Visited the electrolyser plant. They need a robotic laser welding cell with turntables, for closing round alkaline cells. Other plants in the group will follow: plan on 30 cells a year.

**The work.** A ring frame, 2,000 mm outside, 1,800 mm bore, 20 mm thick, 93 kg. In its bore sits a dimpled plate, 2 mm thick, 41 kg, its underside 8 mm above the frame's. Both are magnetic steel. The frame has two opposite 16.2 mm holes on a 1,930 mm circle. One continuous seam joins the plate's edge to the bore, and its root needs argon. Edges wander by up to 1 mm.

**Weld recipe, fixed by them.** 3 kW fibre laser, 3 m/min, 1.2 mm nickel wire at up to 8 m/min.

**Output.** 12 an hour. Loading takes one operator four minutes, with a hoist from above and in front. The work should lie no higher than 1 m.

**Room.** A bay 7 m by 5 m; the hoist rail passes at 3.2 m. Suspended floor: at most 4 t without work.

**Tooling.** Flange to ISO 9409-1-50-4-M6, carrying 20 kg anywhere on the seam, centred up to 100 mm beyond the flange.

**Supplies.** 400 V three-phase, 27 kW, 63 A fuse; air at 6 bar; argon.

**Safety.** They build the light-tight guard and the fume hood; we accept the guard's door switches and a 220 mm duct. The work must stay held if power fails. Nickel dust must be emptied without opening the filter housing.

**Service.** They want drawings of the arm's mechanical parts and will keep their own spares for 15 years.

**Cost.** 240,000 euro to build, per cell.

The designer's answer:

**How many tables, and how many arms**

The seam is π × 1.8 = 5.65 m long, so at 3 m/min it takes 1.9 minutes. With one table, loading and welding add up to 5.9 minutes, or 10 an hour. With two tables the weld hides behind the four-minute loading, and the cell makes 15. So I need two tables.

With an arm and a laser for each table, each pair would weld for 1.9 minutes in every eight, a poor return on the second pair. One arm will serve both. Putting both stations on one large indexing carrier adds a third bearing and drive, the largest of all. With decks about 2.16 m across it also sweeps at least 4.3 m of the bay's 5 m depth, so the arm and a service row would have to crowd into the 2.7 m beside it. Hanging the arm from a portal puts steel in the hoist's way. So the arm stands behind and between two separate tables, with cabinet, chiller, arm controller and fume extractor in a row beside it.

The table centres are 2,600 mm apart and 1,648 mm in front of axis 1, which leaves 436 mm between the decks for the guard's partition. Since the tables turn, the arm only has to hold the head over the nearest point of each seam, 1,199 mm from axis 1. Changing tables is a 77° swing.

**An arm whose drawings we own**

A complete bought robot is the easy road, but it comes without drawings. I therefore design the links and buy servos, reducers, bearings and the six-axis controller.

The links are 780 and 860 mm, with offsets of 160 and 150, which gives 1,813 mm to the wrist centre. A 640 mm pedestal puts axis 2 at 1,160 mm, only 32 mm below the wrist centre while welding.

I check each axis with 20 kg centred 100 mm beyond the flange; link masses are estimates.

- **Axis 1:** about 70 kg m² in the welding pose. The 3 kW motor gives 9.5 N m × 106.6 × 0.85 = 860 N m, or 12 rad/s². The tilting moment is about 900 N m, and the reducer's bearing takes 3,920.
- **Axis 2:** 9.81 × (20 × 0.96 + 10 × 0.70 + 12 × 0.55 + 100 × 0.27) = 590 N m, against 1,260 rated.
- **Axis 3:** about 360 N m with the forearm level, against 590.
- **Axes 4 and 5:** 20 × 9.81 × 0.253 = 50 N m, against 63.
- **Axis 6:** rated 33 N m, which allows 20 kg to sit 168 mm off its axis.

Axes 1 to 3 have cycloidal reducers, the wrist strain-wave ones. The three wrist motors sit behind the elbow and drive nested shafts through the forearm. Motors in the wrist would be simpler to couple, but their power leads would have to twist with axis 4.

At 30 a year, sand casting suits the hollow links: a pattern is cheap beside a die, and milling such shapes from solid wastes most of the block. The moving links are A356 aluminium, the base grey iron. The castings mostly have 1.5° of draft, and about 3 mm of stock on the faces where reducers and motors seat. The ground shafts are C45.

**Turning a two-metre ring steadily**

Each table runs on a 790 mm slewing ring with an internal gear. Its open middle takes a slip ring for power, water and argon, so the table never has to unwind. A 100:1 planetary gearbox and a 24-tooth pinion in 120 teeth make 500:1. Even if 750 kg all sat at 1 m radius, reaching 36°/s in one second would take 750 × 0.63 = 470 N m; the drive is rated at 1,900. I limit its peak to 2,800 for the pinion's key: 560 N m at 21.5 mm radius is 26 kN, on 39 × 3 mm, about 220 MPa, where a C45 key yields at 340 or more. Welding needs only 3.2°/s, always in one direction.

The stands are laser-cut plate and square tube in S235, welded. Heavier solid stands would only eat into the floor's 4 t. Both plates at the slewing ring are faced after welding, because weld distortion would otherwise bend the ring. The deck is eight sectors of 8 mm stainless plate, which cut from ordinary sheet and can stay unpainted under spatter.

**Holding the work with nothing on top**

The wire nozzle's holder passes 30 mm above the frame, so clamps reaching over it would have to be lower than that. Eight electro-permanent magnets of 4 kN hold from below instead, and they need no power to keep holding. A round and a diamond pin enter the frame's two holes.

Between the magnets lie milled aluminium backing segments. Their lip supports the plate out to 884 mm radius and leaves the seam free. A copper ring with 35 jets of 1 mm feeds argon under the root, and a second copper ring carries cooling water. Twelve rests hold up the middle of the plate.

**Head, wire and hoses**

A seam tracker looks 125 mm ahead of the beam. The table must turn so that the open joint reaches the tracker first, which makes the wire enter the trailing edge of the pool. I chose that for the tracking; the weld trial has to show that the pool takes the wire from there, or the wire nozzle must move to the tracker's side.

The spool and feeder ride on the elbow, so the wire's liner stays short. The feed wheel runs the wire at about 10 m/min. Its motor could push with 4 / 0.0197 = 200 N, but the sprung idler presses with only about 100 N, so in the 40° groove the wire slips at roughly 50 N.

The arm's own harness rises through axis 1 and crosses axes 2 and 3 in a conduit. Fibre, water, gas and head leads run outside in a 36 mm sleeve, because the fibre needs wide bends. Its loop over the forearm stands 650 mm high, which with the forearm level reaches 2.76 m, under the hoist rail's 3.2.

**Nickel fume**

The extractor moves 2,500 m³/h, which is 19 m/s in the 216 mm bore of the 220 mm inlet. A baffle and a steel mesh stop sparks before two flame-retardant cartridges. Air pulses shake the dust into a lined drawer held by two star knobs. Its casing, like the cabinet, is mostly 2 mm sheet, laser-cut and bent, which needs no tooling of its own.

**Putting it together and getting back in**

Stands are welded, faced and painted. Each gets its slip ring and drive, and is then screwed down on its anchored floor plate; slewing ring and carrier follow. The arm is built from the base outward, with the wrist made up aside and pushed into the forearm. Later, the table pinion lifts out through a 140 mm hole in the hub plate, and the gearbox leaves from below, behind the drive cover.

**Check against the brief**

- Output: 15 an hour at four minutes' loading, but met only if their guard lets one table be loaded while the other welds. Any guard door wired to the cabinet's socket stops the laser and both tables when it opens. So as wired, loading halts the weld and the cell makes only 10 an hour, a miss. A safety controller with a door circuit for each station and safety-rated sensing of where the arm stands must replace the safety relay, so that an open door stops its own table and bars arm and beam from that side; their guard must then close that station off from the arm by a light-tight shutter, with a switch that keeps the laser off until it is shut. The model doesn't yet have this safety control, nor the dust gate and stronger end stops named below, and I won't release it until all three are in.
- Wire feed: speed met, about 10 m/min against 8; whether the liner's drag stays below the slipping force is to be tested.
- Loading height: met, frame top at 875 mm, where 1 m is allowed.
- Bay: met, about 6.25 by 4.12 m of the 7 by 5, with the console swung out.
- Hoist rail: met in the working poses, where the sleeve's loop reaches 2.76 m with the forearm level. Stretched upright, or with the forearm raised steeply, the head or the sleeve could reach 3.2 m, so the controller has still to be set to bar every pose that lifts the head or the sleeve's loop above 3.1 m.
- Mass: met on an estimate of 3.13 t, against 4 t.
- Flange and 20 kg on the seam: met, with four M6 on a 50 mm circle, and 50 of 63 N m on axes 4 and 5, which have the least in hand. Stretched out level, the arm would load axis 2 with about 1,350 N m, just over its rating, so that pose is for short moves only.
- Power: met. Laser 10, controller 7, chiller 4, blower 3, one table 1.5 and small supplies 1.3 make 26.8 of the 27 kW, or 55 A even at a power factor of 0.7, behind a 63 A main breaker. Motor losses come on top, but the laser fires only while the arm all but stands still and the table takes about 1,900 × 0.056 = 106 W, so the 10 and the 7 never coincide.
- Air and argon: met, both enter by the cabinet's valve island, and the pulse cleaner's tank is made for the 6 bar.
- Work held without power: met, as the magnets keep their 8 × 4 = 32 kN without current, and the work weighs 1.3 kN.
- Guard switches and duct: met, with a socket on the cabinet and a 220 mm inlet.
- Dust: missed. The drawer comes out with the cover shut, but its slot in the housing stands open meanwhile. A gate above the drawer must shut the housing off before the drawer is pulled. How it slides and seals has still to be worked out, and it may need higher chutes or a shallower drawer. Changing cartridges still means undoing the cover's 24 screws, and three for each cartridge.
- Drawings and spares: met for the parts we make; bought units follow catalogue sizes, some with bolt circles to suit our castings, and I cannot promise their supply over 15 years. Before release those bolt circles must be agreed with the makers, and each asked how long he will supply; the plants must stock the rest from the start.
- Seam following, root shielding and the recipe: to be tested. The bore stands 10 mm above the plate, so a vertical, wobbling beam would catch its wall. At the wobble's full 5 mm, leaning the head inward by about 15° (2.5 mm of swing over 10 mm of wall) only takes the beam off the frame's top; the swing's outer half still strikes the wall, up to its upper edge. To miss the wall, the beam must be aimed 2.5 mm inward, upright or leaning, or by less with a narrower wobble. The trial has to settle lean, offset and wobble, and the model's welding pose is still upright.
- Cost: not costed, so not shown; the parts list must be priced against the 240,000 euro before release. One arm and laser for two tables, sand castings and cut-and-bent sheet serve it.

Two limits remain. The sleeve allows 350° of axes 4 and 6 together, not each. And at 200°/s axis 1 carries 70 × 3.49² / 2 = 430 J even in the welding pose, and more at full stretch, against the 182 J its buffer is sized for; loaded at full reach, axes 2 and 3 likewise pass the 409 and 120 J of theirs. Welding stays over 140° from axis 1's stop, and the controller must yet be made to slow all three near their stops to what the buffers take: axis 1 to 130°/s in the welding pose, as √(2 × 182 / 70) = 2.28 rad/s, and to less at full stretch. That limit can fail with the controller, just when the stops are needed, so buffers and stops must be worked out anew for full load, speed and reach; longer buffers may cost axis 3 some of its range.

design.py (build123d, millimetres) builds the pieces and their assembly, and ends with product, the parts list, where each made piece names the folder of its shop programs. Its other words: bodies: what moves as one, the first standing still; joins: how the copies of a body hold; joints: a tree, each at 0 in the pose drawn; stops: copies that meet at the end of a range; couples: gears, screws, belts and cables; followers: pushed along until they touch; springs: their two ends; cables: drawn only; order: each copy with the way it comes from, and how far; show: about six seconds of the product at work; stands: false if it is held, hung or bolted down; mounted: what a wall, door or bench holds; yearly: how many are made in a year; spec: the ratings, loads, sizes and flows of such a product; drives: what moves each axis; tools: tool points with their payload. Part 1 of 7:

FILE: design.py
"""Two-station laser welding cell for electrolyser plates: a six-axis arm on a pedestal, two turntables and their service units."""
import math
from bisect import bisect
from collections import defaultdict, namedtuple
from contextlib import contextmanager
from functools import cache, wraps
from itertools import accumulate

from build123d import *


# ---------------------------------------------------------------- planes and patterns
CUT = Mode.SUBTRACT


def up(z=0, x=0, y=0):
    return Plane((x, y, z), (1, 0, 0), (0, 0, 1))


def down(z=0, x=0, y=0):
    return Plane((x, y, z), (1, 0, 0), (0, 0, -1))


def right(x=0, y=0, z=0):
    return Plane((x, y, z), (0, 1, 0), (1, 0, 0))


def left(x=0, y=0, z=0):
    return Plane((x, y, z), (0, -1, 0), (-1, 0, 0))


def front(y=0, x=0, z=0):
    return Plane((x, y, z), (1, 0, 0), (0, -1, 0))


def back(y=0, x=0, z=0):
    return Plane((x, y, z), (-1, 0, 0), (0, 1, 0))


def polar(r, angle):
    return r * math.cos(math.radians(angle)), r * math.sin(math.radians(angle))


def circle_of(pcd, count, first=0):
    return tuple(polar(pcd / 2, first + 360 * k / count) for k in range(count))


def grid(w, h, nx=2, ny=2, u=0, v=0):
    """nx by ny points over w by h, about (u, v)."""
    return [(u + (w * (i / (nx - 1) - 0.5) if nx > 1 else 0), v + (h * (j / (ny - 1) - 0.5) if ny > 1 else 0)) for j in range(ny) for i in range(nx)]


def border(w, h, nx, ny, u=0, v=0):
    return [(a, b) for a, b in grid(w, h, nx, ny, u, v) if abs(a - u) > w / 2 - 1 or abs(b - v) > h / 2 - 1]


def about(centre, points):
    return [(centre[0] + u, centre[1] + v) for u, v in points]


def mirrored(points):
    """The same points, seen from the other side of an upright plane."""
    return [(-u, v) for u, v in points]


MIDDLE = [(0, 0)]

# ---------------------------------------------------------------- standard sizes
PITCH = {3: 0.5, 4: 0.7, 5: 0.8, 6: 1, 8: 1.25, 10: 1.5, 12: 1.75, 16: 2, 20: 2.5, 22: 1, 24: 3, 25: 0.8, 32: 1.5, 50: 1.5}
CLEAR = {3: 3.4, 4: 4.5, 5: 5.5, 6: 6.6, 8: 9, 10: 11, 12: 13.5, 16: 17.5, 20: 22, 24: 26}
CAP_HEAD = {3: 5.5, 4: 7, 5: 8.5, 6: 10, 8: 13, 10: 16, 12: 18, 16: 24}
CLINCH = {4: (5.4, 7.9, 2), 5: (6.4, 8.7, 2), 6: (8.7, 11, 4)}  # self-clinching nuts: shank, body, height
BUTTON_HEAD = {4: (7.6, 2.2), 5: (9.5, 2.75), 6: (10.5, 3.3), 8: (14, 4.4)}
LEAD_IN, PRESS, STOCK, DRAFT = 0.5, 0.01, 3, 1.5  # chamfer of seats, oversize of shafts in bearings; machining stock and draft of castings
SLOPE = math.tan(math.radians(DRAFT))

# ---------------------------------------------------------------- arm: links
A2_UP, A2_OUT, LINK, A3_OFFSET, REACH, WRIST = 520, 160, 780, 150, 860, 153

# Servos with brake and resolver, and reducers: after catalogue sizes, with bolt circles to suit the castings
Servo = namedtuple("Servo", "square length spigot pcd screw flange shaft shaft_length")
BIG_SERVO = Servo(130, 230, 110, 145, 8, 12, 24, 50)
MID_SERVO = Servo(110, 180, 95, 130, 8, 10, 19, 40)
SMALL_SERVO = Servo(60, 140, 50, 70, 4, 8, 14, 30)
SPIGOT, KEY_HIGH, DRAW_BOLT, SET_SCREW = 3, 2.5, 50, 5
# z = 0 is the face that bears on the housing; pilot reaches down into it, and the output face lies at z = length
Reducer = namedtuple("Reducer", "d flange body pilot pilot_length output length screw bolts out_screw out_bolts input bore")
A1_REDUCER = Reducer(330, 20, 250, 190, 4, 196, 88, 8, circle_of(310, 12, 25), 10, circle_of(160, 12, 15), 70, 44)
A2_REDUCER = Reducer(238, 30, 196, 192, 24, 170, 65, 10, circle_of(217, 16, 11.25), 10, circle_of(130, 12, 15), 40, 16)
A3_REDUCER = Reducer(183, 24, 150, 140, 10, 130, 60, 8, circle_of(166, 12, 15), 8, circle_of(92, 12, 15), 32, 16)
A4_REDUCER = Reducer(126, 12, 102, 92, 26, 96, 16, 5, tuple(polar(57, a + b) for a in (62, 81, 99, 118) for b in (0, 180)), 5, tuple(polar(41, a) for a in (65, 90, 115, 245, 270, 295)), 40, 18)
A5_REDUCER = Reducer(104, 8, 85, 0, 0, 62, 32, 4, circle_of(94, 6, 30), 5, tuple(polar(25, a) for a in (0, 60, 120, 240, 300)), 40, 0)
A6_REDUCER = Reducer(90, 8, 70, 68, 16, 56, 22, 4, circle_of(80, 8, 22.5), 4, tuple(polar(22, a) for a in (15, 165, 195, 255, 285, 345)), 30, 0)
DOWELS = {A1_REDUCER: (10, ((80, 0),)), A4_REDUCER: (4, (polar(43, 45),)), A2_REDUCER: (10, circle_of(130, 2)), A3_REDUCER: (8, circle_of(92, 2)), A5_REDUCER: (6, (polar(25, 30), polar(25, -30))), A6_REDUCER: (4, (polar(22, 68), polar(22, 112)))}
DOWEL_L = {4: 14, 6: 20, 8: 26, 10: 32, 16: 50}
PILOT_PLAY = 0.12  # of the largest pilot, whose bore is milled
CORD, SQUEEZE, CORD_GROOVE = 2, 0.45, 2.6  # O-rings of motor flanges and reducer pilots
PORT, PORT_THREAD = 6, 8  # grease ports for taper threads, one to fill and one to vent each gear room
ZERO_NOTCH = {A2_REDUCER: 90, A3_REDUCER: 270, A4_REDUCER: 90, A6_REDUCER: 90}  # mastering: at zero a notch faces the next link's mark, which fixes the motor's turn

# End stops, just beyond the controller's limits, where the drives are cut and the brakes close. A lug on the link arm swings from first to last round the reducer, between two buffers.
A1_RANGE, A2_RANGE, A3_RANGE, OVERRUN = (-185, 185), (-95, 155), (-228, 85), 1.5
# Lug: its half width. Buffer, high, level: the buffers' length, height and middle over the reducer's flange. Sunk: the depth of the counterbores that the lug passes over.
AxisStop = namedtuple("AxisStop", "reducer first last root tip lug face buffer high level plate block screws sunk")
A2_STOP = AxisStop(A2_REDUCER, 90 - A2_RANGE[1], 90 - A2_RANGE[0], 102, 142, 25, -97, 60, 28, 29.5, 15, 30, 5, 10)
A3_STOP = AxisStop(A3_REDUCER, 270 + A3_RANGE[0], 270 + A3_RANGE[1], 110, 170, 15, -115, 18, 22, 43, 20, 35, 7, 0)

# Base
FOOT_W, FOOT_D, FOOT_T, FOOT_BOLTS, FOOT_PINS = 400, 420, 22, grid(340, 360), grid(280, 380)
FOOT_DOWELS, DECK_PILOT = [(175, -120), (-175, 120)], 60
DRUM_D, DRUM_H, DRUM_WALL, DECK_T = 374, 250, 9, 18
COLUMN_Z = 255
DECK_Z = COLUMN_Z - A1_REDUCER.length
DRAINS = circle_of(260, 4, 45)
PAD_W, PAD_H, PAD_Y, PAD_Z, PAD_HOLE, PAD_HOLES = 190, 220, 202, 88, 25, grid(80, 0, 2, 1)  # pad for the connector box
PAD = Plane((0, PAD_Y - SLOPE * (PAD_Z - 10), PAD_Z), (-1, 0, 0), (0, 1, SLOPE))
BOX_W, BOX_H, BOX_D, BOX_WALL = 170, 120, 56, 4
BOX_BOLTS = grid(152, 102)
BOARD_W, BOARD_H, BOARD_T, BOARD_STAND = 120, 76, 1.6, 8
BOARD_HOLES = grid(110, 66)
SOCKET_Z, POWER_THREAD = 21, 32
TRAIL_V, TRAIL_T, TRAIL_L, TRAIL_TOP, TRAIL_NOSE, TRAIL_WAY, TRAIL_ROD = 116, 25, 82, 17, (24, 45), 52, 16  # the finger drags this stop along a rod, so that axis 1 passes a full turn
TRAIL_PLAY, A1_BUFFER_D, A1_BUFFER_L = 0.5, 40, 50
YOKE_EAR, YOKE_TOP, YOKE_BED, YOKE_LOW, YOKE_BOLTS = 24, 18, -21, -53, grid(132, 0, 4, 1, 0, -37)  # heights from the rod
YOKE_IN, ROD_Z = TRAIL_L / 2 + TRAIL_WAY + A1_BUFFER_L, TRAIL_T / 2 + TRAIL_PLAY
YOKE_HALF, ROD_SCREW = YOKE_IN + YOKE_EAR, back(YOKE_TOP, YOKE_IN + YOKE_EAR / 2, ROD_Z)
HARNESS_D, GROMMET_L, MOTOR_LEADS = 18, 14, ((9, 4, 4), (5, -5, 5), (9, -4, -4), (5, 5, -5))  # power and resolver leads of A1 and A2: diameter, and place in their bundle

# Rotating column; its origin is the middle of its lower face
DISC_D, DISC_T, DOME_D, DOME_H = 384, 28, 270, 56
SHOULDER_D, SHOULDER_LEFT, SHOULDER_RIGHT, SHOULDER_Z = 276, -50, 25, A2_UP - COLUMN_Z
GEAR_MODULE, CENTRE_TEETH, A1_TEETH, GEAR_Z, GEAR_W = 2, 87, 30, 5, 20
A1_ANGLE = 50
A1_X, A1_Y = polar(GEAR_MODULE * (CENTRE_TEETH + A1_TEETH) / 2, A1_ANGLE)
TOWER_H, GEAR_ROOM_D, GEAR_ROOM_H, PINION_ROOM_D, SEAL_D, SEAL_T, GUIDE_D = 170, A1_REDUCER.pilot, 30, 76, 65, 8, 50
PINION_BEARING, PINION_BEARING_Z = "6008", 35
FINGER_W, FINGER_T, FINGER_DROP, FINGER_TOP, FINGER_BOLTS, FINGER = 30, 25, 30, 80, grid(0, 18, 1, 2, 0, 43), front(-DISC_D / 2 - 3)
FINGER_DOWELS = {16: [(0, 15)], 10: [(0, 69)]}  # they take the blow, and the screws only hold the finger on
SCALLOP_R, SCALLOPS = (13, 35), circle_of(DISC_D + 54, 12, 15)  # between the lugs of the rim
CONDUIT_D, CLAMP_BOLT, RIM_CLAMP = 34, [(34, 0)], Plane((-150, 50, DISC_T - 4), (0.8, -0.6, 0), (0, 0, 1))
NECK_PLANE, WEB_T = Plane((0, 0, 0), (0, 0, 1), (1, 0, 0)), 22  # the neck's rows are (up, rear, front, left, right, fullness)
NECK_ROWS = [(14, 34, 184, -74, 58, 4), (40, 34, 182, -66, 50, 4), (70, 35, 184, -54, 36, 4), (110, 36, 202, -47, 25, 5), (150, 38, 226, -45, 22, 5), (215, 42, 250, -44, 21, 5)]
NECK_CORE = [(-50, 108, 138, -16, 16, 2.5), (24, 108, 138, -16, 16, 2.5), (46, 106, 158, -36, 24, 3), (72, 58, 166, -35, 19, 3), (110, 54, 178, -30, 9, 3), (134, 60, 170, -26, 4, 3)]
A1_PORTS, A2_PORTS = [up(53, -75, 25), up(53, 79, -10)], [right(SHOULDER_RIGHT, -A2_OUT, SHOULDER_Z + z) for z in (-82, 82)]

# Link arm: rows are (along, outer face, inner face, half width, fullness)
LINK_PLANE = Plane((0, 0, 0), (0, 0, 1), (0, 1, 0))
LINK_LOW, LINK_HIGH, LINK_HUB = SHOULDER_LEFT - A2_REDUCER.length, -120, 20
LINK_ROWS = [(-114, -182, -126, 114, 4), (60, -218, -128, 104, 4), (150, -238, -140, 88, 4), (330, -250, -152, 72, 3.6), (520, -246, -152, 66, 3.6), (640, -234, -146, 68, 3.6),
             (740, -212, -132, 78, 4), (LINK + 82, -186, -130, 82, 4)]
LINK_CORE = [(-56, -166, -142, 50, 3), (20, -180, -140, 84, 3.6), (90, -214, -145, 90, 3.6), (150, -230, -154, 80, 3.6), (330, -243, -159, 65, 3.4), (520, -239, -159, 59, 3.4),
             (640, -226, -159, 60, 3.4), (730, -204, -148, 64, 3.4), (LINK + 20, -180, -146, 50, 3)]
LINK_HUBS = ((0, LINK_LOW, 196, 164), (LINK, LINK_HIGH, 150, 120))  # along, face, boss, window
LINK_SLOT, LINK_TIES = (LINK - 122, 84), grid(44, 380, 2, 2, 0, 380)
A2_LUG_TIP = 135  # the spool case swings past it
A2_LUG = [(-144, 90), (-114, 90), (-114, A2_STOP.root), (A2_STOP.face, A2_STOP.root), (A2_STOP.face, A2_LUG_TIP), (-148, A2_LUG_TIP)]  # across, and out from the axis
A3_LUG = [(-148, 70), (-124, 72), (A3_STOP.face, A3_STOP.root), (A3_STOP.face, A3_STOP.tip), (-155, A3_STOP.tip + 25)]

# Arm housing; its origin lies on axis 3. Rows are (forward, bottom, top, half width, fullness)
ARM_PLANE = Plane((0, 0, A3_OFFSET), (0, -1, 0), (-1, 0, 0))
ELBOW_D, ELBOW_LEFT, ELBOW_RIGHT = 196, LINK_HIGH + A3_REDUCER.length, 30
REAR, NOSE, NOSE_D, ARM_TOP = -18, 290, 148, 83
ARM_ROWS = [(REAR - 9, -44, 78, 110, 5), (40, -47, 78, 108, 5), (130, -60, 77, 92, 3.6), (220, -72, 74, 78, 2.3), (NOSE + 8, -74, 74, 75, 2)]
ARM_CORE = [(40, -39, 66, 98, 4), (130, -52, 65, 83, 3.2), (210, -62, 62, 68, 2.2), (250, -58, 58, 60, 2), (NOSE + 12, -56, 56, 56, 2)]
BELT_CASE, BULKHEAD = [(-98, 10), (-30, -34), (30, -34), (98, 10), (98, 66), (-98, 66)], (22, 40)  # belt case
MOTOR_PLATE_W, MOTOR_PLATE_H, MOTOR_PLATE_T, MOTOR_PLATE_Z = 220, 122, 10, 17
PLATE_BOLTS = [(-24, 72), (24, 72), (-45, -34), (45, -34), (-85, -16), (85, -16)]
PLATE_DOWELS, A3_PORTS = [(0, 72), (65, -25)], [right(ELBOW_RIGHT, 0, z) for z in (-63, 63)]
WRIST_MOTOR_R, WRIST_MOTOR_ANGLE, SPACER_T = 80, 27, 46
SLIDE_H, SLIDE_T, SLIDE_WAY, SLIDE_BOLTS = 82, 8, 2.5, grid(24, 71)  # each belt motor shifts this far either way, to tension its belt
A4_MOTOR, A5_MOTOR = polar(WRIST_MOTOR_R, 180 - WRIST_MOTOR_ANGLE), polar(WRIST_MOTOR_R, WRIST_MOTOR_ANGLE)
NOSE_BOLTS, NOSE_PILOT = circle_of(134, 12, 15), 118
ARM_CLAMP = Plane((-8, -122, 54), (0, 0, -1), (-1, 0, 0))
TOP_BOLTS = grid(60, 130, 2, 2, 0, -135)

# Forearm, measured forward from axis 3
FOREARM_END, FOREARM_FLANGE, FOREARM_WALL = 700, 16, 6
FOREARM_SHAPE = [(61, NOSE + FOREARM_FLANGE + 5), (61, 400), (56, 520), (48, 625), (50, 645), (63, 668)]

# Wrist housing and swing frame; their origin is the wrist centre
ROOT = REACH - FOREARM_END - A4_REDUCER.length
ROOT_D, ROOT_T, APEX, FORK_GAP, CHEEK, CHEEK_R, NECK_R, NECK_ROOM, CROTCH = 102, 12, 95, 33, 54, 60, 32, 66, 58
SWING_HALF, SWING_D, SWING_NECK, SWING_END, SWING_ROOM = 30, 90, 58, 118, 28
COVER_H, COVER_WALL = 32, 3
COVER_BOLTS = [(41, 41), (41, -41), (APEX + 25, 0)]
TRUNNION_D, TRUNNION_FLANGE, TRUNNION_T, TRUNNION_BOLTS = 62, 84, 5, circle_of(73, 4)
A5_HEADS = 4  # the A5 reducer's screws are sunk, under the belt and its idler
FLANGE_T = WRIST - SWING_END - A6_REDUCER.length
FLANGE_D, FLANGE_RECESS, FLANGE_BOLTS, FLANGE_DOWEL = 63, 31.5, circle_of(50, 4, 45), [(0, 25)]  # ISO 9409-1-50-4-M6

# Drive train of the wrist
A4_TUBE, A5_TUBE, SHAFT_D, FLAT, TUBE_FLAT, FLAT_LENGTH = (25, 18), (15, 12), 10, 1, 0.5, 22
# Every hub on these shafts has a D-bore that fills the shaft's flat, and is bonded with retaining compound, which also locks its set screw. The thin A5 tube has no set screws.
FLATS, BOND_GAP, A4_REAR_FLAT = {SHAFT_D: FLAT, A5_TUBE[0]: TUBE_FLAT, A4_TUBE[0]: FLAT}, 0.05, 4
BUSH_L, BUSH_PLAY = 10, 0.06  # an oil-filled bush at mid-length, set with a mandrel, keeps each inner shaft from whirling
BELT_PITCH, BELT_W, BELT_T, PULLEY_W, REAR_TEETH, CHEEK_TEETH = 5, 9, 2, 11, 28, 22
PULLEY_HUB, LONG_HUB, CHEEK_PULLEY = 8, 21, 63
Bevel = namedtuple("Bevel", "module teeth face end")
BIG_BEVEL, SMALL_BEVEL = Bevel(2, 20, 9, 30), Bevel(1.25, 20, 6, 22)
TIGHT = 0.01  # interference of a bearing seat
BEARINGS = {"6800": (10, 19, 5), "6802": (15, 24, 5), "6805": (25, 37, 7), "3200": (10, 30, 14), PINION_BEARING: (40, 68, 15)}  # sealed on both sides
ROLLER_AT, ROLLER_H, ECCENTRIC = (57.5, 15.3), 22, 2  # a toothed idler of the pulleys' size, inside each cheek belt; turning its hub takes up 1.3 of the belt's length either way
RETAINER_T, RETAINER_HOLE, RETAINER_BOLTS, SPACER_D = 2, 26, grid(0, 42, 1, 2), 12.6  # bevel thrust goes by a spacer and the bearing into its retainer
WRIST_PORTS = [Plane((way * u, APEX + 21, way * v), (0, 1, 0), (way * u, 0, way * v)) for u, v in [polar(NECK_ROOM / 2 + 6, 45)] for way in (1, -1)]
SWING_PORT, SWING_BORE = up(SWING_D / 2), 44
A6_BEARING_AT, COUPLING_D, COUPLING_L, SHAFT_START = 40, 24, 36, 9
A4_PLANE, A5_PLANE = REAR + 14, REAR + 1  # where the teeth of the rear pulleys begin
A4_SPAN, A5_SPAN, A6_SPAN = (A4_PLANE + 5, FOREARM_END + 8), (A5_PLANE - PULLEY_HUB, REACH - APEX - 16), (REAR - 24, REACH - APEX + 28)

# ---------------------------------------------------------------- wire feeder, on the arm housing; its origin lies on axis 3
FEEDER_Z, FEEDER_T = A3_OFFSET + ARM_TOP, 8
DECK = FEEDER_Z + FEEDER_T
FEEDER_OUTLINE = [(-120, -400), (20, -400), (44, -230), (44, -140), (114, -130), (114, -70), (10, -60), (10, 20), (50, 55), (50, 200), (-120, 200)]
SPOOL_X, SPOOL_Y, SPOOL_W, SPOOL_H, SPOOL_DEEP, LID_T = 20, 110, 330, 340, 140, 12
SPOOL_Z, SPOOL_BOLTS, AXLE_D, AXLE_L = DECK + SPOOL_H / 2, grid(70, 140, 2, 2, -58, 110), 50, 144
POST_X, POST_Y, POST_W, POST_T, POST_H = 65, -100, 90, 25, 325
SPOOL_POST_AT, SPOOL_POST_H = (SPOOL_X + POST_T / 2, SPOOL_Y), 200
SLEEVE_D, SLEEVE_BEND, SLEEVE_GLAND, FIBRE_D, SLEEVE_LEADS = 36, 250, 50, 7, circle_of(21, 8)  # the head's sleeve, 30 inside, which eight leads round the fibre fill by half
POST_BOLTS, POST_HOLES, HOLDER_Z, HOLDER_D, HOLDER_BORE, HOLDER_L = grid(60, 0, 2, 1), grid(0, 180, 1, 3, 0, 170), 205, 76, 46, 114
HOLDER_SEAT, HOLDER_BOLTS = 34, grid(0, 18, 1, 2)  # a notch in the holder straddles the post
HANGER_X, HANGER_T, HANGER_W, HANGER_H, WHEEL_Y, WHEEL_Z = -35, 10, 140, 130, -290, 38
HANGER_BOLTS, GEARMOTOR_BOLTS = grid(0, 100, 1, 2), circle_of(56, 4, 45)
WHEEL_D, WHEEL_X, WHEEL_BORE, IDLER = 40, 19, 12, "6200"
GROOVE_AT, GROOVE_DEEP, GROOVE_FLOOR, GROOVE_ANGLE, IDLER_SHIM = 14, 1.5, 0.4, 40, 1.2  # the 1.2 wire stands 0.3 out of the groove
LEVER_PIVOT, LEVER_TIP, LEVER_T, LEVER_H, SPRING_L = 45, -48, 10, 16, 18
SPRING_D, SPRING_WIRE, SPRING_FREE = 8, 1.2, 24
BEARINGS[IDLER] = (10, 30, 9)
IDLER_Z = WHEEL_Z + (WHEEL_D + BEARINGS[IDLER][1]) / 2

# ---------------------------------------------------------------- tool; its origin is the middle of the flange's face
TOOL_T, RIB_T, RIB_H, RIB_L, RIB_X, HEAD_PLATE_T = 12, 12, 70, 90, (-42, 54), 10
RIB_BOLTS = grid(0, 44, 1, 2)
SLEEVE_CLAMP_AT, SLEEVE_CLAMP_H = 40, 30  # along the right rib
HEAD_X, HEAD_W, HEAD_D, HEAD_TOP, HEAD_BOTTOM = 22, 105, 125, 75, -90
HEAD_Y, HEAD_BOLTS = -(TOOL_T + RIB_L + HEAD_PLATE_T), grid(119, 20, 2, 2, HEAD_X)
BEAM_X, BEAM_Y, NOZZLE_Z, FIBRE_X, FIBRE_Y = 40, HEAD_Y - 69.5, -300, -8, HEAD_Y - 24
CAMERA_Z, NOZZLE_SEAT = 108, -262
MIRROR_Z, HEAD_WALL = 20, 6
MIRROR_SWING, NOZZLE_TIP = 0.2, 14  # degrees either way, for a wobble 5 wide on the work; with both mirrors at their ends the beam still clears the nozzle's 10 bore
GALVOS = ((right(FIBRE_X, FIBRE_Y, MIRROR_Z), HEAD_X + HEAD_W / 2 - HEAD_WALL - FIBRE_X), (up(MIRROR_Z, FIBRE_X, BEAM_Y), HEAD_TOP - 8 - MIRROR_Z))
TRACKER_X, TRACKER_BOLTS, TRACKER_ARM_BOLTS = -85, [(-85, -150), (-85, -195)], [(-85, 40), (-85, -25)]
TRACKER_ARM_W, TRACKER_ARM_T, TRACKER_BLOCK_T, STANDOFF_L, TRACKER_T = 35, 15, 30, 75, 75
TRACKER_Y = -(TOOL_T + TRACKER_ARM_T + TRACKER_BLOCK_T + STANDOFF_L)
KNUCKLE, WIRE_TIP = (140, -262), (62, -312)

# ---------------------------------------------------------------- pedestal
PEDESTAL_H, PLATE_T, STAND_Z, PEDESTAL_TUBE = 640, 25, 125, (400, 10, 20)
SKIM, ISLAND_D, ISLAND_CLAMPS = 2, 300, circle_of(220, 4, 45)  # the top is faced after welding, round an island that it is clamped by
STAND_Y, STAND_FEET, STAND_EYES = -50, grid(880, 910, 2, 2, 0, -50), grid(876, 780, 2, 2, 0, -50)
SLEEVE_Z, DUCT_AT, DUCT_L, DUCT_W, DUCT_H = 480, (-1130, 1330), 600, 60, 56  # the head sleeve's fixed run: a duct on the floor, and two clamps on the pedestal's back
PEDESTAL_L = PEDESTAL_H + SKIM - STAND_Z - 2 * PLATE_T
PEDESTAL_CLAMPS = [Plane((x, PEDESTAL_TUBE[0] / 2, SLEEVE_Z - STAND_Z - PLATE_T), (0, 0, -1), (0, 1, 0)) for x in (-130, 130)]

# ---------------------------------------------------------------- turntables
TABLE_X, TABLE_Y, TABLE_GEARING = 1300, -1648, 100
FLOOR_PLATE, BASE_FLANGE, THICK, SHIM_T, TABLE_POST, POST_WALL, POST_AT = 800, 700, 20, 10, 100, 6, 250
FLANGE_Z, TOP_Z, TOP_D = THICK + SHIM_T, 518, 820
SEAT_T, REGISTER, REGISTER_PLAY = 22, 3, 0.1  # both plates at the slewing ring are faced after welding, and keep a register for it
TOP_CLAMPS, HUB_CLAMPS, HOME_AT, HOME_SWITCH = circle_of(600, 4, 45), circle_of(500, 4, 45), (0, 150), (26, 70, 36)
POST_Z, RING_Z, RING_PLATE = FLANGE_Z + THICK, TOP_Z + SEAT_T, SEAT_T + REGISTER
STAND_BOLTS = [p for p in border(644, 644, 3, 3) if p != (-322, 0)]
WINDOW, WINDOW_AT = (185, 60, 6), (20, -12)
PANEL_AT, PANEL_T, COVER_OUT, COVER_HALF, COVER_SCREWS = 262, 3, 345, 115, grid(440, 340)
RING_MODULE, RING_TEETH, PINION_TEETH, RING_D, RING_SPLIT, RING_H, RING_STEP = 5, 120, 24, 790, 701, 50, 6
DRIVE_X = -RING_MODULE * (RING_TEETH - PINION_TEETH) / 2
RING_BOLTS, HUB_BOLTS, DRIVE_BOLTS = circle_of(750, 12, 15), circle_of(660, 8, 0), circle_of(124, 4, 45)
PLANET_D, PLANET_L, PLANET_SHAFT, PINION_Z, PINION_W, PINION_SEAT, PINION_HUB, SERVICE_HOLE = 140, 150, 40, 10, 40, 28, 16, 140
SLIP_D, SLIP_L, SLIP_SHAFT, SLIP_BORE, SLIP_BOLTS, SLIP_DRIVERS = 120, 130, 60, 30, circle_of(140, 4, 45), circle_of(82, 2, 90)
SLIP_HEAD, SLIP_GAP, SLIP_PORTS, DRIVER_D = 100, 4, [polar(22, a) for a in (45, -45, 0)], 14  # the rotor floats, driven through two rubber bushes
HUB_Z, HUB_D, SPOKE_T, DECK_TOP, DECK_SHEET, DECK_D, DECK_HOLE, SEAM = RING_Z + RING_STEP + RING_H, 720, 12, 785, 8, 2164, 800, 4
STATIONS, FIRST_SECTOR, MAGNET_ANGLE, PIN_ANGLE = 8, -90, 5, 27 - 45
MAGNET_R, MAGNET_W, MAGNET_L, MAGNET_H, MAGNET_BOLTS = 970, 210, 135, 70, grid(0, 130, 1, 2, 905, 0)
FRAME_D, FRAME_HOLE, FRAME_T, WORK_T, WORK_LIFT, PIN_R, PIN_D, DIMPLE_PITCH = 2000, 1800, 20, 2, 8, 965, 16, 40
FRAME_Z, HUB_TOP, SLIP_TOP = DECK_TOP + MAGNET_H, HUB_Z + SEAT_T, HUB_Z - REGISTER - SLIP_GAP - TOP_Z
BACKING_R, LIP_R, BACKING_GAP, BACKING_BOLTS = (850, 940), 884, 0.5, [polar(895, a) for a in (-11.5, 11.5)]
REST_D, DECK_REST, HUB_RESTS = 30, polar(450, -10), circle_of(210, 4, 45)  # they keep the plate's sag under 0.3
WATER_R, WATER_D, GAS_R, GAS_D, HOOP_WALL, HOOP_END = 915, 12, 892, 10, 1, 24
# The rings' tails turn down in wells on both sides of the land that backs the seam, and end in unions under the deck
HOOP_ANGLE, TAILS = {WATER_R: 351, GAS_R: 354}, ((WATER_R, WATER_D, -1), (GAS_R, GAS_D, 1), (WATER_R, WATER_D, 1))
WELL_W, WELL_Z, WELLS, TAIL_Z = 24, 36, ((919, 160), (886.6, 70)), DECK_TOP - 28
UNION_GRIP, UNION_DROP, UNION_OUT, HOSE_D, HOSE_GRIP = 16, 12, 32, 8, 16
UNION_HOSE = {WATER_D: 10, GAS_D: HOSE_D}
GAS_JET, GAS_JETS = 1, circle_of(2 * GAS_R, 36)[1:]

# ---------------------------------------------------------------- control cabinet; its origin lies on the floor under the front left corner
SHEET = 2
CABINET_AT, CAB_W, CAB_D, CAB_Z, CAB_H, CAB_FLANGE = (-2500, 0, 0), 570, 915, 90, 1240, 36
SLOPE_Y, SLOPE_Z, HEADER_Z, SET_BACK, FLOOR_Z, FLOOR_T = 158, 1196, 1062, 4.5, 115, 3
DESK = Plane((CAB_W / 2, (SET_BACK + SLOPE_Y) / 2, (SLOPE_Z + CAB_H) / 2), (1, 0, 0), (0, SLOPE_Z - CAB_H, SLOPE_Y - SET_BACK))
DESK_T, DESK_BUTTONS = 1, [(x, 20) for x in (-130, -70, -10, 50, 130)]
DOOR_W, DOOR_H, DOOR_D, DOOR_Z, LATCH_AT = 494, 962, 16, 575, (-195, 55)
VENT_D, VENT_PITCH, DOOR_VENTS, SIDE_VENTS = 8, 16, ((8, 238), (8, -295)), ((452, 675), (452, 290))
HINGE_X, HINGE_Z, LATCH_L = CAB_W / 2 + DOOR_W / 2 + 8, (DOOR_Z - 330, DOOR_Z + 330), 30
HATCH_W, HATCH_D, HATCH_Y, GRIP_SPAN, HATCH_GRIP = 480, 560, 470, 64, -238
HATCH_BOLTS, FLAP_Z, FLAP_BOLTS = grid(HATCH_W - 24, HATCH_D - 24), 1104, grid(470, 0, 2, 1)
BACK_BOLTS, CASTORS, CASTOR_BOLTS = grid(CAB_W - 40, 1000, 2, 3), grid(490, 830, 2, 2, CAB_W / 2, CAB_D / 2), grid(0, 36, 1, 2)
BEACON_AT, BEACON_BOLTS, SWIVEL_AT, SWIVEL_BOLTS = (467, 850), circle_of(54, 2, 90), (75, 850), grid(84, 84)
GEAR_PANEL_Y, GEAR_PANEL_Z, GEAR_PANEL_H = 850, 790, 760
SWITCHGEAR = {"Table drive": ((90, 180, 180), [(-190, 250), (-80, 250)]), "Feeder drive": ((50, 150, 130), [(10, 250)]), "Power supply": ((100, 125, 120), [(110, 250)]),
              "Head supply": ((50, 125, 110), [(200, 250)]), "PLC": ((220, 100, 80), [(-130, 30)]), "Safety relay": ((45, 100, 115), [(40, 30)]),
              "Contactor": ((55, 85, 110), [(120, 30), (190, 30), (190, -68)]), "Computer": ((260, 180, 90), [(-100, -200)]), "Main breaker": ((105, 160, 90), [(150, -200)]),
              "Branch breakers": ((230, 80, 75), [(-130, -335)]), "Valve island": ((100, 80, 90), [(40, -335)]), "Earth bar": ((120, 50, 40), [(165, -335)]),
              "Magnet controller": ((200, 76, 120), [(-130, -65)]), "Drive supply": ((100, 76, 120), [(60, -65)])}
CABLE_SLOT, SLOT_Y, GLAND, GLAND_U, MAINS_D, BLOWER_LEAD = (300, 70, 30), 770, 32, 190, 24, 12
RAIL_BOLTS, ROOF_BEAM_Y, ROOF_BEAM_T, PANEL_STUD, DOOR_STUD = grid(200, 0, 2, 1, 0, 54), 846, 15, (255, -335), 200
DOOR_SWITCH, DOOR_SWITCH_AT = (26, 70, 26), (200, 25)
DOOR_SWITCH_BOLTS = grid(DOOR_SWITCH[1] - 24, 0, 2, 1, *DOOR_SWITCH_AT)
TARGET_GAP, ISOLATOR_AT, GUARD_AT, FIBRE_OUT = 4, (805, 620), (805, 300), (300, 200)
SOURCE_BOLTS = grid(380, 500, 2, 2, CAB_W / 2, 380)

# Swing arm and console
ARM_TUBE, SOCKET, SWIVEL_H, ARM_Z, ARM_REACH, BEAM_W, ARM_WALL, ELBOW = 60, 50, 105, 1820, 545, 60, 4, 80
LOCK_AT = 38  # from each end of a round tube, a screw stands in a hole of its wall
CONSOLE_W, CONSOLE_H, CONSOLE_D, CONSOLE_CORNER, CONSOLE_Z = 570, 500, 150, 45, 1338
CONSOLE_PANEL, PANEL_BOLTS = (480, 430), grid(462, 412)
SCREENS = (((276, 226), (-52, 88)), ((204, 160), (-58, -118)))
CONSOLE_BUTTONS, STOP_AT, BUTTON_HOLE = [(172, 162 - 52 * k) for k in range(6)], (172, -158), 22.5
HANDLE_SPAN, HANDLE_OUT, HANDLE_D, SHELF_DROP, SHELF_POSTS, SHELF_Y = 310, 42, 20, 66, grid(460, 64, 2, 2, 0, 22), -115
SHELF_T, CONSOLE_PLATE_T = 3, 8

# ---------------------------------------------------------------- service units; each origin lies on the floor under the front left corner
CHILLER_AT, CHILLER_W, CHILLER_D, CHILLER_Z, CHILLER_H, FAN_D, FAN_H = (-1657, -97, 0), 604, 667, 70, 996, 572, 70
CONTROLLER_AT, CONTROLLER_W, CONTROLLER_D, CONTROLLER_H, PLINTH_H = (881, 2, 0), 692, 646, 912, 98
EXTRACTOR_AT, EX_W, EX_D, EX_H, EX_SPLIT, EX_FLANGE = (2008, 112, 0), 910, 755, 1755, 971, 45
OUTLET_D, OUTLET_H, INLET_D, INLET_L, INLET_AT, PORT_T = 320, 55, 220, 130, (330, 490), 2
EX_TOP_BOLTS = border(EX_W - 56, EX_D - 56, 4, 3)
EX_DOOR_BOLTS = grid(EX_W - 56, EX_H - EX_SPLIT - 70, 2, 5)
EX_DOOR_RIVETS = grid(430, EX_H - EX_SPLIT - 44, 3, 2)
MANHOLE, MANHOLE_RIM, MANHOLE_T, MANHOLE_Z = 510, 46, 8, 435
MANHOLE_BOLTS, EX_HANDLE_BOLTS = border(MANHOLE - 40, MANHOLE - 40, 7, 7), grid(120, 0, 2, 1, 0, -16)
TUBE_SHEET_Z, CARTRIDGE_L, GASKET_T, GASKET_GAP = 930, 330, 2.5, 2
CARTRIDGES, CARTRIDGE_BOLTS, BLOWER_BOLTS, BLOWER_Z = grid(400, 0, 2, 1), circle_of(340, 3, 90), circle_of(400, 4, 45), 1100
CATCHES = (("front", 855, 840), ("front", 855, 780), ("left", 570, 730), ("left", 495, 730), ("left", 725, 680))
INLET_FLANGE, INLET_FLANGE_T = 300, 4
# The fume strikes a baffle, drops its sparks down a chute, and reaches the cartridges through steel mesh; pulses of air shake their dust into a drawer
BAFFLE_X, BAFFLE_TOP, BAFFLE_LOW, MESH, MESH_Z, CHUTE = 92, 640, 155, (660, 220, 10), 280, 80
MESH_BOLTS = grid(MESH[0] - 20, MESH[1] - 60)
BIN_W, BIN_D, BIN_H, BIN_GAP, BIN_RIM, RUNNER, RUNNERS = 790, 740, 120, 3, 18, 20, grid(600, 0, 2, 1)
BIN_Z, BIN_FRONT, BIN_KNOBS = FLOOR_T + RUNNER + BIN_H / 2, (EX_W - 16, BIN_H + 2 * BIN_RIM), grid(BIN_W + 54, 0, 2, 1)
PULSE_Y, PULSE_TANK, MONITOR, MONITOR_AT, PRESSURE_TAP = -270, (700, 120, 76), (80, 100, 60), (0, 240), 6
PULSE_BOLTS, MONITOR_BOLTS = grid(640, 0, 2, 1, 0, PULSE_Y), grid(0, MONITOR[1] - 24, 1, 2, *MONITOR_AT)
PULSE_FEEDS = [(EX_W / 2 + u, BLOWER_Z - 44) for u in (0, 90)]  # control lead and air hose


# ---------------------------------------------------------------- features
Hole = namedtuple("Hole", "kind plane points d depth through")
Seat = namedtuple("Seat", "plane d depth fit rough above")
Spigot = namedtuple("Spigot", "plane d outer high")
BackFace = namedtuple("BackFace", "plane d outer wide")
Flat = namedtuple("Flat", "plane w h above")
RingSeat = namedtuple("RingSeat", "plane d inner depth")
Groove = namedtuple("Groove", "plane r0 r1 depth half ball")
Slot = namedtuple("Slot", "plane points d way depth")
Island = namedtuple("Island", "plane corners depth")
Nuts = namedtuple("Nuts", "size plane points t")  # self-clinching nuts behind the face of a sheet t thick
machining, NUTS = [], {}


def piece(make):
    """Builds a piece once, and keeps its holes and seats with it."""
    @cache
    @wraps(make)
    def built(*size):
        start = len(machining)
        part = make(*size)
        built.features[size] = machining[start:]
        del machining[start:]
        return part
    built.features = {}
    return built


def block(x0, x1, y0, y1, z0, z1, mode=Mode.ADD):
    with Locations(((x0 + x1) / 2, (y0 + y1) / 2, (z0 + z1) / 2)):
        Box(abs(x1 - x0), abs(y1 - y0), abs(z1 - z0), mode=mode)


def rod(plane, d, z0, z1, points=MIDDLE, mode=Mode.ADD):
    with Locations(*[plane.location * Pos(u, v, (z0 + z1) / 2) for u, v in points]):
        Cylinder(d / 2, abs(z1 - z0), mode=mode)


def slab(plane, w, h, z0, z1, r=0, points=MIDDLE, mode=Mode.ADD, taper=0):
    with BuildSketch(plane.offset(z0)) as outline:
        with Locations(*points):
            RectangleRounded(w, h, r) if r else Rectangle(w, h)
    extrude(outline.sketch, z1 - z0, dir=plane.z_dir, taper=taper, mode=mode)


def prism(plane, corners, z0, z1, r=0, mode=Mode.ADD):
    with BuildSketch(plane.offset(z0)) as outline:
        Polygon(*corners, align=None)
        if r:
            fillet(outline.vertices(), r)
    extrude(outline.sketch, z1 - z0, dir=plane.z_dir, mode=mode)


def turned(profile, plane=Plane.XY, mode=Mode.ADD, r=0):
    """Revolves (radius, height) corners about the plane's normal; r rounds those off the axis."""
    with BuildSketch(Plane(plane.origin, plane.x_dir, -plane.y_dir)) as half:
        Polygon(*profile, align=None)
        if r:
            fillet([v for v in half.vertices() if v.X > 0.01], r)
    revolve(half.sketch, Axis(plane.origin, plane.z_dir), mode=mode)


def sleeve(d, bore, z0, z1, c=LEAD_IN):
    """The half section of a chamfered ring or pin."""
    return [(bore / 2, z0), (d / 2 - c, z0), (d / 2, z0 + c), (d / 2, z1 - c), (d / 2 - c, z1), (bore / 2, z1)]


def drilled(plane, points, d, depth, through=True, kind="drill"):
    machining.append(Hole(kind, plane, points, d, depth, through))
    rod(plane, d, -depth - 0.5 * through, 0.5, points, CUT)


def tapped(plane, points, size, depth, through=False):
    """Threads stand at their major diameter; the core hole of a blind one goes three pitches deeper."""
    drilled(plane, points, size, depth, through, "tap")
    if not through:
        rod(plane, size - PITCH[size], -depth - 3 * PITCH[size], -depth, points, CUT)


def port(plane, depth):
    """A grease port through a wall."""
    machining.append(Hole("port", plane, MIDDLE, PORT, depth, True))
    rod(plane, PORT, -min(depth + 1, PORT_THREAD), 2, mode=CUT)
    rod(plane, PORT - PITCH[PORT], -depth - 1, 0, mode=CUT)


def mark(plane):
    """A mastering mark."""
    drilled(plane, MIDDLE, 3, 2, False, "mark")


def clinch_holes(name):
    for nuts in NUTS.get(name, []):
        drilled(nuts.plane, nuts.points, CLINCH[nuts.size][0], nuts.t)


def seat(plane, d, depth, fit=False, rough=0, above=8):
    """A milled face (depth 0), recess or bore; a fit has a lead-in. rough: the hole that is there already."""
    machining.append(Seat(plane, d, depth, fit, rough, above))
    mouth = [(d / 2, -LEAD_IN), (d / 2 + LEAD_IN, 0), (d / 2 + LEAD_IN, above)] if fit else [(d / 2, above)]
    turned([(0, -depth), (d / 2, -depth), *mouth, (0, above)], plane, CUT)


def flat(plane, w, h, above=8):
    machining.append(Flat(plane, w, h, above))
    slab(plane, w, h, 0, above, 10, mode=CUT)


def ring_seat(plane, d, inner, depth):
    """A ring-shaped recess whose outer wall is a fit."""
    machining.append(RingSeat(plane, d, inner, depth))
    turned([(inner / 2, -depth), (d / 2, -depth), (d / 2, -LEAD_IN), (d / 2 + LEAD_IN + 1, 1), (inner / 2, 1)], plane, CUT)


def groove(plane, r0, r1, depth, half, ball=0):
    """Round the plane's origin, through a piece that lies within half degrees of its x; ball: the radius of its floor's corners."""
    machining.append(Groove(plane, r0, r1, depth, half, ball))
    turned([(r0, -depth), (r1, -depth), (r1, 1 + 2 * ball), (r0, 1 + 2 * ball)], plane, CUT, ball)


def slotted(plane, points, d, way, depth):
    """Through slots along the plane's x, in which a screw can shift by way."""
    machining.append(Slot(plane, points, d, way, depth))
    with BuildSketch(plane) as slots:
        with Locations(*points):
            SlotCenterToCenter(way, d)
    extrude(slots.sketch, -depth, mode=CUT)


def island(plane, corners, depth):
    """Mills round an outline, which stays standing."""
    machining.append(Island(plane, corners, depth))
    with BuildSketch(plane) as around:
        Circle(2 * max(math.hypot(*p) for p in corners))
        Polygon(*corners, align=None, mode=CUT)
    extrude(around.sketch, -depth, mode=CUT)


def wedge(r0, r1, first, last):
    """A piece of a ring, under half a turn long."""
    with BuildSketch() as part:
        Circle(r1)
        Circle(r0, mode=CUT)
        Polygon((0, 0), *(polar(2 * r1, a) for a in (first, (first + last) / 2, last)), align=None, mode=Mode.INTERSECT)
    return part.sketch


def cast_hole(plane, d, z0, z1):
    """A hole along the pull that the sand forms: it widens from d at z0 toward z1."""
    turned([(0, z0), (d / 2, z0), (d / 2 + SLOPE * abs(z1 - z0), z1), (0, z1)], plane, CUT)


def spigot(plane, d, outer, high):
    """Mills a face down to the plane, from the diameter outer in to a chamfered spigot that stays standing."""
    machining.append(Spigot(plane, d, outer, high))
    turned([(d / 2, 0), (outer / 2, 0), (outer / 2, high + 1), (d / 2 - LEAD_IN - 1, high + 1), (d / 2, high - LEAD_IN)], plane, CUT)


def back_face(plane, d, outer, wide):
    """Faces the far side of a flange, from the diameter outer in to d, with a disc cutter."""
    machining.append(BackFace(plane, d, outer, wide))
    turned([(d / 2, 0), (outer / 2, 0), (outer / 2, -wide), (d / 2, -wide)], plane, CUT)


def drafted(plane, pull, w, h, stock=STOCK, slope=SLOPE, over=14):
    """Trims the stock on a face that stands square to the parting to a roof of w by h, which draws both ways along the pull."""
    ridge = stock + slope * h / 2
    prism(Plane(plane.origin, pull, Vector(pull).cross(plane.z_dir)), [(-h / 2, stock), (0, ridge), (h / 2, stock), (h / 2, ridge + over), (-h / 2, ridge + over)], -w / 2, w / 2, mode=CUT)


def folded(plane, corners, t, z0, z1, r=None):
    """Bent sheet: corners run anticlockwise along its outer face, and the metal lies to their left."""
    with BuildSketch(plane.offset(z0)) as strip:
        ways = [(Vector(b) - Vector(a)).normalized() for a, b in zip(corners, corners[1:])]
        sides = [Vector(-w.Y, w.X) for w in ways]
        mitres = [sides[0], *((a + b) / (1 + a.dot(b)) for a, b in zip(sides, sides[1:])), sides[-1]]
        inner = [tuple(Vector(p) + m * t)[:2] for p, m in zip(corners, mitres)]
        Polygon(*corners, *inner[::-1], align=None)
        for k in range(1, len(corners) - 1):
            pair = (inner[k], corners[k]) if ways[k - 1].cross(ways[k]).Z > 0 else (corners[k], inner[k])
            for point, radius in zip(pair, (r or t, (r or t) + t)):
                fillet(strip.vertices().sort_by_distance(point)[0], radius)
    extrude(strip.sketch, z1 - z0, dir=plane.z_dir)


def flank(module, teeth, backlash, tip=1.0, root=1.25):
    """Radius and half angle along one side of an involute tooth, from root to tip."""
    pitch, involute = module * teeth / 2, lambda a: math.tan(a) - a
    base = pitch * math.cos(math.radians(20))
    half = (math.pi * module / 2 - backlash) / (2 * pitch) + involute(math.radians(20))
    low, high = pitch - root * module, pitch + tip * module
    start = max(base, low)
    points = [(r, half - involute(math.acos(base / r))) for r in (start, (start + high) / 2, high)]
    if low >= base:
        return points
    corner = (math.pi / 4 - root * math.tan(math.radians(20))) * module + backlash / 2  # the hob's corner traces the root
    return [(math.hypot(low, s), math.pi / teeth - math.atan(s / low) - (corner - s) / pitch) for s in (0, 0.45 * math.sqrt(base ** 2 - low ** 2))] + points


def toothed(module, teeth, backlash, first=0, **depths):
    """The outline of a spur gear with a tooth at the angle first."""
    side, edges, ends = flank(module, teeth, backlash, **depths), [], []
    for k in range(teeth):
        rise, fall = ([polar(r, first + 360 * k / teeth + way * math.degrees(a)) for r, a in side] for way in (-1, 1))
        edges += [Edge.make_three_point_arc(*p[-3:]) for p in (rise, fall)] + [Edge.make_line(rise[-1], fall[-1])]
        edges += [Edge.make_line(*p[i:i + 2]) for p in (rise, fall) for i in range(len(p) - 3)]
        ends.append((rise[0], fall[0]))
    edges += [Edge.make_line(a[1], b[0]) for a, b in zip(ends, ends[1:] + ends[:1])]
    return Face(Wire.combine(edges)[0])


# ---------------------------------------------------------------- lofted bodies
def section(x, y0, y1, z0, z1, n, mid, slope):
    """The outline across X at x: y0 to y1 wide at height mid, z0 to z1 high. n: 2 an ellipse, 6 nearly square. Both halves lean in by slope."""
    y, half, edges = (y0 + y1) / 2, (y1 - y0) / 2, []
    for high in (z1 - mid, z0 - mid):
        lean = min(slope * abs(high), 0.6 * half)
        turns = [k * math.pi / 400 for k in range(401)]
        rise = [abs(math.sin(t)) ** (2 / n) if 0 < k < 400 else 0 for k, t in enumerate(turns)]
        fine = [(x, y + (half - lean * r) * math.copysign(abs(math.cos(t)) ** (2 / n), math.cos(t)), mid + high * r) for t, r in zip(turns, rise)]
        run = [0, *accumulate(math.dist(a, b) for a, b in zip(fine, fine[1:]))]
        spots = [(bisect(run, s := run[-1] * k / 12) - 1, s) for k in range(1, 12)]
        between = [Vector(fine[i]) + (Vector(fine[i + 1]) - Vector(fine[i])) * ((s - run[i]) / (run[i + 1] - run[i])) for i, s in spots]
        ways = [Vector(0, -lean, way * high).normalized() * (run[-1] / 12) for way in (1, -1)]
        edges.append(Edge.make_spline([Vector(fine[0]), *between, Vector(fine[-1])], ways, parameters=list(range(13)), scale=False))
    return Wire(edges)


def barrel(row, depth):
    """Rows that close an end over depth, round an axis along Y."""
    x, y0, y1, z0, z1, n = row
    return [(x + depth * (1 - math.sqrt(1 - f * f)), y0, y1, z0 * f, z1 * f, n) for f in (0.12, 0.2, 0.3, 0.4, 0.5, 0.6, 0.7, 0.8, 0.87, 0.93, 0.97, 0.99, 1)]


def even(rows):
    """Rows at even steps, on curves that pass through the given ones and never overshoot them."""
    steps = [math.hypot(b[0] - a[0], max(abs(v - u) for u, v in zip(a[1:5], b[1:5]))) for a, b in zip(rows, rows[1:])]
    rates = [[(v - u) / h for u, v in zip(a, b)] for a, b, h in zip(rows, rows[1:], steps)]
    slopes = [rates[0], *([2 * p * q / (p + q) if p * q > 0 else 0 for p, q in zip(a, b)] for a, b in zip(rates, rates[1:])), rates[-1]]
    out, count = [], min(max(round(sum(steps) / 15), 16), 40)
    for i in range(count):
        s, k = i * sum(steps) / (count - 1), 0
        while k < len(steps) - 1 and s > steps[k]:
            s, k = s - steps[k], k + 1
        t, h = s / steps[k], steps[k]
        out.append([(1 + 2 * t) * (1 - t) ** 2 * a + t * (1 - t) ** 2 * h * p + t * t * (3 - 2 * t) * b + t * t * (t - 1) * h * q for a, b, p, q in zip(rows[k], rows[k + 1], slopes[k], slopes[k + 1])])
    return out


def lofted(rows, at, start=0, end=0):
    """A smooth solid through rows (x, y0, y1, half height, n), parted at z = 0; start and end close it as barrels of that radius."""
    rows = [(x, y0, y1, -h, h, n) for x, y0, y1, h, n in rows]
    rows = (barrel(rows[0], start) if start else rows[:1]) + rows[1:-1] + (barrel(rows[-1], -end)[::-1] if end else rows[-1:])
    return Solid.make_loft([at * section(*row, 0, SLOPE) for row in even(rows)])

# ================================================================ the arm's castings
@cache
def base_outer():
    with BuildPart() as body:
        slab(up(), FOOT_W, FOOT_D, -STOCK, FOOT_T, 30, taper=DRAFT)
        turned([(0, 0), (DRUM_D / 2, 0), (DRUM_D / 2 - SLOPE * DRUM_H, DRUM_H + STOCK), (0, DRUM_H + STOCK)])
        slab(up(), PAD_W, 80, 10, PAD_H, 10, [(0, PAD_Y - 40)], taper=DRAFT)
        fillet([e for e in body.edges() if abs(e.center().Z - FOOT_T) < 0.1 and e.geom_type == GeomType.CIRCLE and e.radius > 100], 5)
        inside = DRUM_D / 2 - SLOPE * DRUM_H - DRUM_WALL
        turned([(0, DECK_Z + STOCK), (inside - 3, DECK_Z + STOCK), (inside + 0.5, DRUM_H + 20), (0, DRUM_H + 20)], mode=CUT, r=6)
    return body.part


@cache
def base_core():
    with BuildPart() as core:
        wide = DRUM_D / 2 - DRUM_WALL
        turned([(0, -50), (wide - 4, -50), (wide, -STOCK), (wide - 4, DECK_Z - DECK_T - STOCK), (0, DECK_Z - DECK_T - STOCK)])
        fillet(core.edges().sort_by(Axis.Z)[-1], 8)
    return core.part


@piece
def make_base():
    with BuildPart() as base:
        add(base_outer())
        add(base_core(), mode=CUT)
        seat(down(), math.hypot(FOOT_W, FOOT_D), 0, rough=DRUM_D - 50)
        seat(down(DECK_Z - DECK_T), A1_REDUCER.output, 0)
        drilled(down(DECK_Z - DECK_T), A1_REDUCER.out_bolts, CLEAR[A1_REDUCER.out_screw], DECK_T + STOCK)
        drilled(down(), FOOT_BOLTS, CLEAR[16], FOOT_T)
        drilled(down(), [(x, -y) for x, y in FOOT_DOWELS], 10, FOOT_T, kind="ream")
        drilled(down(DECK_Z - DECK_T), DOWELS[A1_REDUCER][1], DOWELS[A1_REDUCER][0], DECK_T + STOCK, kind="ream")
        drilled(up(FOOT_T), FOOT_PINS, CLEAR[6], FOOT_T + STOCK, kind="jig")
        drilled(up(DECK_Z + STOCK), DRAINS, CLEAR[6], DECK_T + 2 * STOCK, kind="jig")
        seat(up(DRUM_H), DRUM_D + 10, 0, rough=DRUM_D - 50)
        seat(up(DECK_Z), A1_REDUCER.output + 20, 0)
        seat(up(DECK_Z), DECK_PILOT, DECK_T + 1, fit=True)
        drilled(PAD, PAD_HOLES, PAD_HOLE, 36, kind="jig")
        tapped(PAD, BOX_BOLTS, 5, 12)
        tapped(PAD, about((0, TRAIL_V), YOKE_BOLTS), 12, 18)
        level = COLUMN_Z - FINGER_DROP - 7
        mark(front(SLOPE * level - DRUM_D / 2, 0, level))
    return base.part


@cache
def column_outer():
    with BuildPart() as body:
        turned([(0, -12), (DISC_D / 2, -12), (DISC_D / 2, DISC_T - 8), (DISC_D / 2 - 4, DISC_T - 4), (DOME_D / 2 + 10, DISC_T + 4), (DOME_D / 2 - 20, DOME_H - 8), (0, DOME_H + 8)])
        drafted(down(), (1, 0, 0), DISC_D + 4, DISC_D + 4, 2, 0.019)
        rim, lean = SHOULDER_D / 2, 3
        turned([(0, SHOULDER_LEFT - STOCK), (rim - lean, SHOULDER_LEFT - STOCK), (rim, 0), (rim - 1, SHOULDER_RIGHT - 2), (rim - 6, SHOULDER_RIGHT + STOCK), (0, SHOULDER_RIGHT + STOCK)], right(0, -A2_OUT, SHOULDER_Z))
        add(Solid.make_loft([NECK_PLANE * section(*row, 0, SLOPE) for row in even(NECK_ROWS)]))
        with BuildSketch(right()) as boss:  # for the stop finger
            Polygon((FINGER.origin.Y, 4), (-160, 4), (-160, FINGER_TOP + 2), (FINGER.origin.Y, FINGER_TOP + 2), align=None)
        extrude(boss.sketch, FINGER_W / 2 + 4, both=True, taper=1.1)
        cast_hole(right(0, -A2_OUT, SHOULDER_Z), A2_REDUCER.pilot - 8, 0, SHOULDER_LEFT - 10)
        cast_hole(right(0, -A2_OUT, SHOULDER_Z), BIG_SERVO.spigot - 8, 0, SHOULDER_RIGHT + 10)
        with BuildSketch(right(0, A1_Y, (TOWER_H + 2 * STOCK + 8) / 2)) as tower:
            RectangleRounded(BIG_SERVO.square + 4, TOWER_H + 2 * STOCK - 8, 4)
        extrude(tower.sketch, A1_X + BIG_SERVO.square / 2 + 1, dir=(1, 0, 0), taper=1.1)
        extrude(tower.sketch, 5, dir=(-1, 0, 0), taper=20)
        for way in (1, -1):  # lugs for the lifting tackle
            turned([(0, DISC_D / 2 - 20), (10, DISC_D / 2 - 20), (8, DISC_D / 2 + 16), (0, DISC_D / 2 + 17)], Plane((0, 0, 10), (0, 1, 0), (way, 0, 0)))
    return body.part


@cache
def column_core():
    with BuildPart() as core:
        low, waist, high = PINION_ROOM_D / 2 - STOCK, BEARINGS[PINION_BEARING][1] / 2 - STOCK, BIG_SERVO.spigot / 2 - STOCK
        turned([(0, -60), (low, -50), (low, 26), (waist, 30), (waist, 49), (high + 6, 76), (high + 6, TOWER_H - 50), (high, TOWER_H - 30), (high, TOWER_H + 50), (0, TOWER_H + 64)], up(0, A1_X, A1_Y))
        turned([(0, -66), (GEAR_ROOM_D / 2 - STOCK, -40), (GEAR_ROOM_D / 2 - STOCK, GEAR_ROOM_H - STOCK), (0, GEAR_ROOM_H - STOCK)])
        add(Solid.make_loft([NECK_PLANE * section(*row, 0, SLOPE) for row in even(NECK_CORE)]))  # the reducer's flange covers its window
        rod(front(0, 0, -34), 24, 60, 123)
    return core.part


@piece
def make_column():
    motor, gear = right(SHOULDER_RIGHT, -A2_OUT, SHOULDER_Z), left(SHOULDER_LEFT, -A2_OUT, SHOULDER_Z)
    with BuildPart() as column:
        add(column_outer())
        add(column_core(), mode=CUT)
        seat(down(), DISC_D + 4, 0, above=10)
        seat(down(), GEAR_ROOM_D, GEAR_ROOM_H, fit=True)
        seat(down(0, A1_X, A1_Y), PINION_ROOM_D, PINION_BEARING_Z - 3, rough=PINION_ROOM_D - 16)
        _, ring, wide = BEARINGS[PINION_BEARING]
        seat(up(PINION_BEARING_Z + wide + 5, A1_X, A1_Y), ring - TIGHT, wide + 9, fit=True, rough=ring - 10, above=1)  # the cast funnel leads the bearing in
        seat(down(GEAR_ROOM_H), SEAL_D, SEAL_T, fit=True)
        seat(down(GEAR_ROOM_H + SEAL_T), GUIDE_D + 2, DOME_H - GEAR_ROOM_H - SEAL_T + 9, above=1)
        tapped(down(), A1_REDUCER.bolts, A1_REDUCER.screw, 17)
        seat(up(TOWER_H, A1_X, A1_Y), BIG_SERVO.pcd + 72, 0, above=8, rough=BIG_SERVO.spigot - 10)
        seat(up(TOWER_H, A1_X, A1_Y), BIG_SERVO.spigot, 8, fit=True, rough=BIG_SERVO.spigot - 10)
        tapped(up(TOWER_H, A1_X, A1_Y), circle_of(BIG_SERVO.pcd, 4, 45), BIG_SERVO.screw, 20)
        seat(gear, SHOULDER_D + 4, 0, rough=A2_REDUCER.pilot - 10)
        seat(gear, A2_REDUCER.pilot, SHOULDER_RIGHT - SHOULDER_LEFT - WEB_T, fit=True, rough=BIG_SERVO.spigot - 10)
        tapped(gear, A2_REDUCER.bolts, A2_REDUCER.screw, 24)
        seat(motor, SHOULDER_D, 0, rough=BIG_SERVO.spigot - 10)
        seat(motor, BIG_SERVO.spigot, WEB_T + 1, fit=True, rough=BIG_SERVO.spigot - 10)
        tapped(motor, circle_of(BIG_SERVO.pcd, 4, 45), BIG_SERVO.screw, 15)
        tapped(FINGER, FINGER_BOLTS, 10, 19)
        for d, points in FINGER_DOWELS.items():
            drilled(FINGER, points, d, DOWEL_L[d] / 2 + 3, False, "ream")
        for spot in SCALLOPS:
            groove(Plane((*spot, -STOCK), -Vector(spot), (0, 0, -1)), *SCALLOP_R, DISC_T + STOCK, 60)
        for plane in A1_PORTS:
            port(plane, plane.origin.Z - GEAR_ROOM_H)
        for plane in A2_PORTS:
            port(plane, WEB_T)
        seat(RIM_CLAMP.shift_origin(RIM_CLAMP.from_local_coords((9, 0))), 80, 0, above=32)
        tapped(RIM_CLAMP, CLAMP_BOLT, 6, 12)
    return column.part
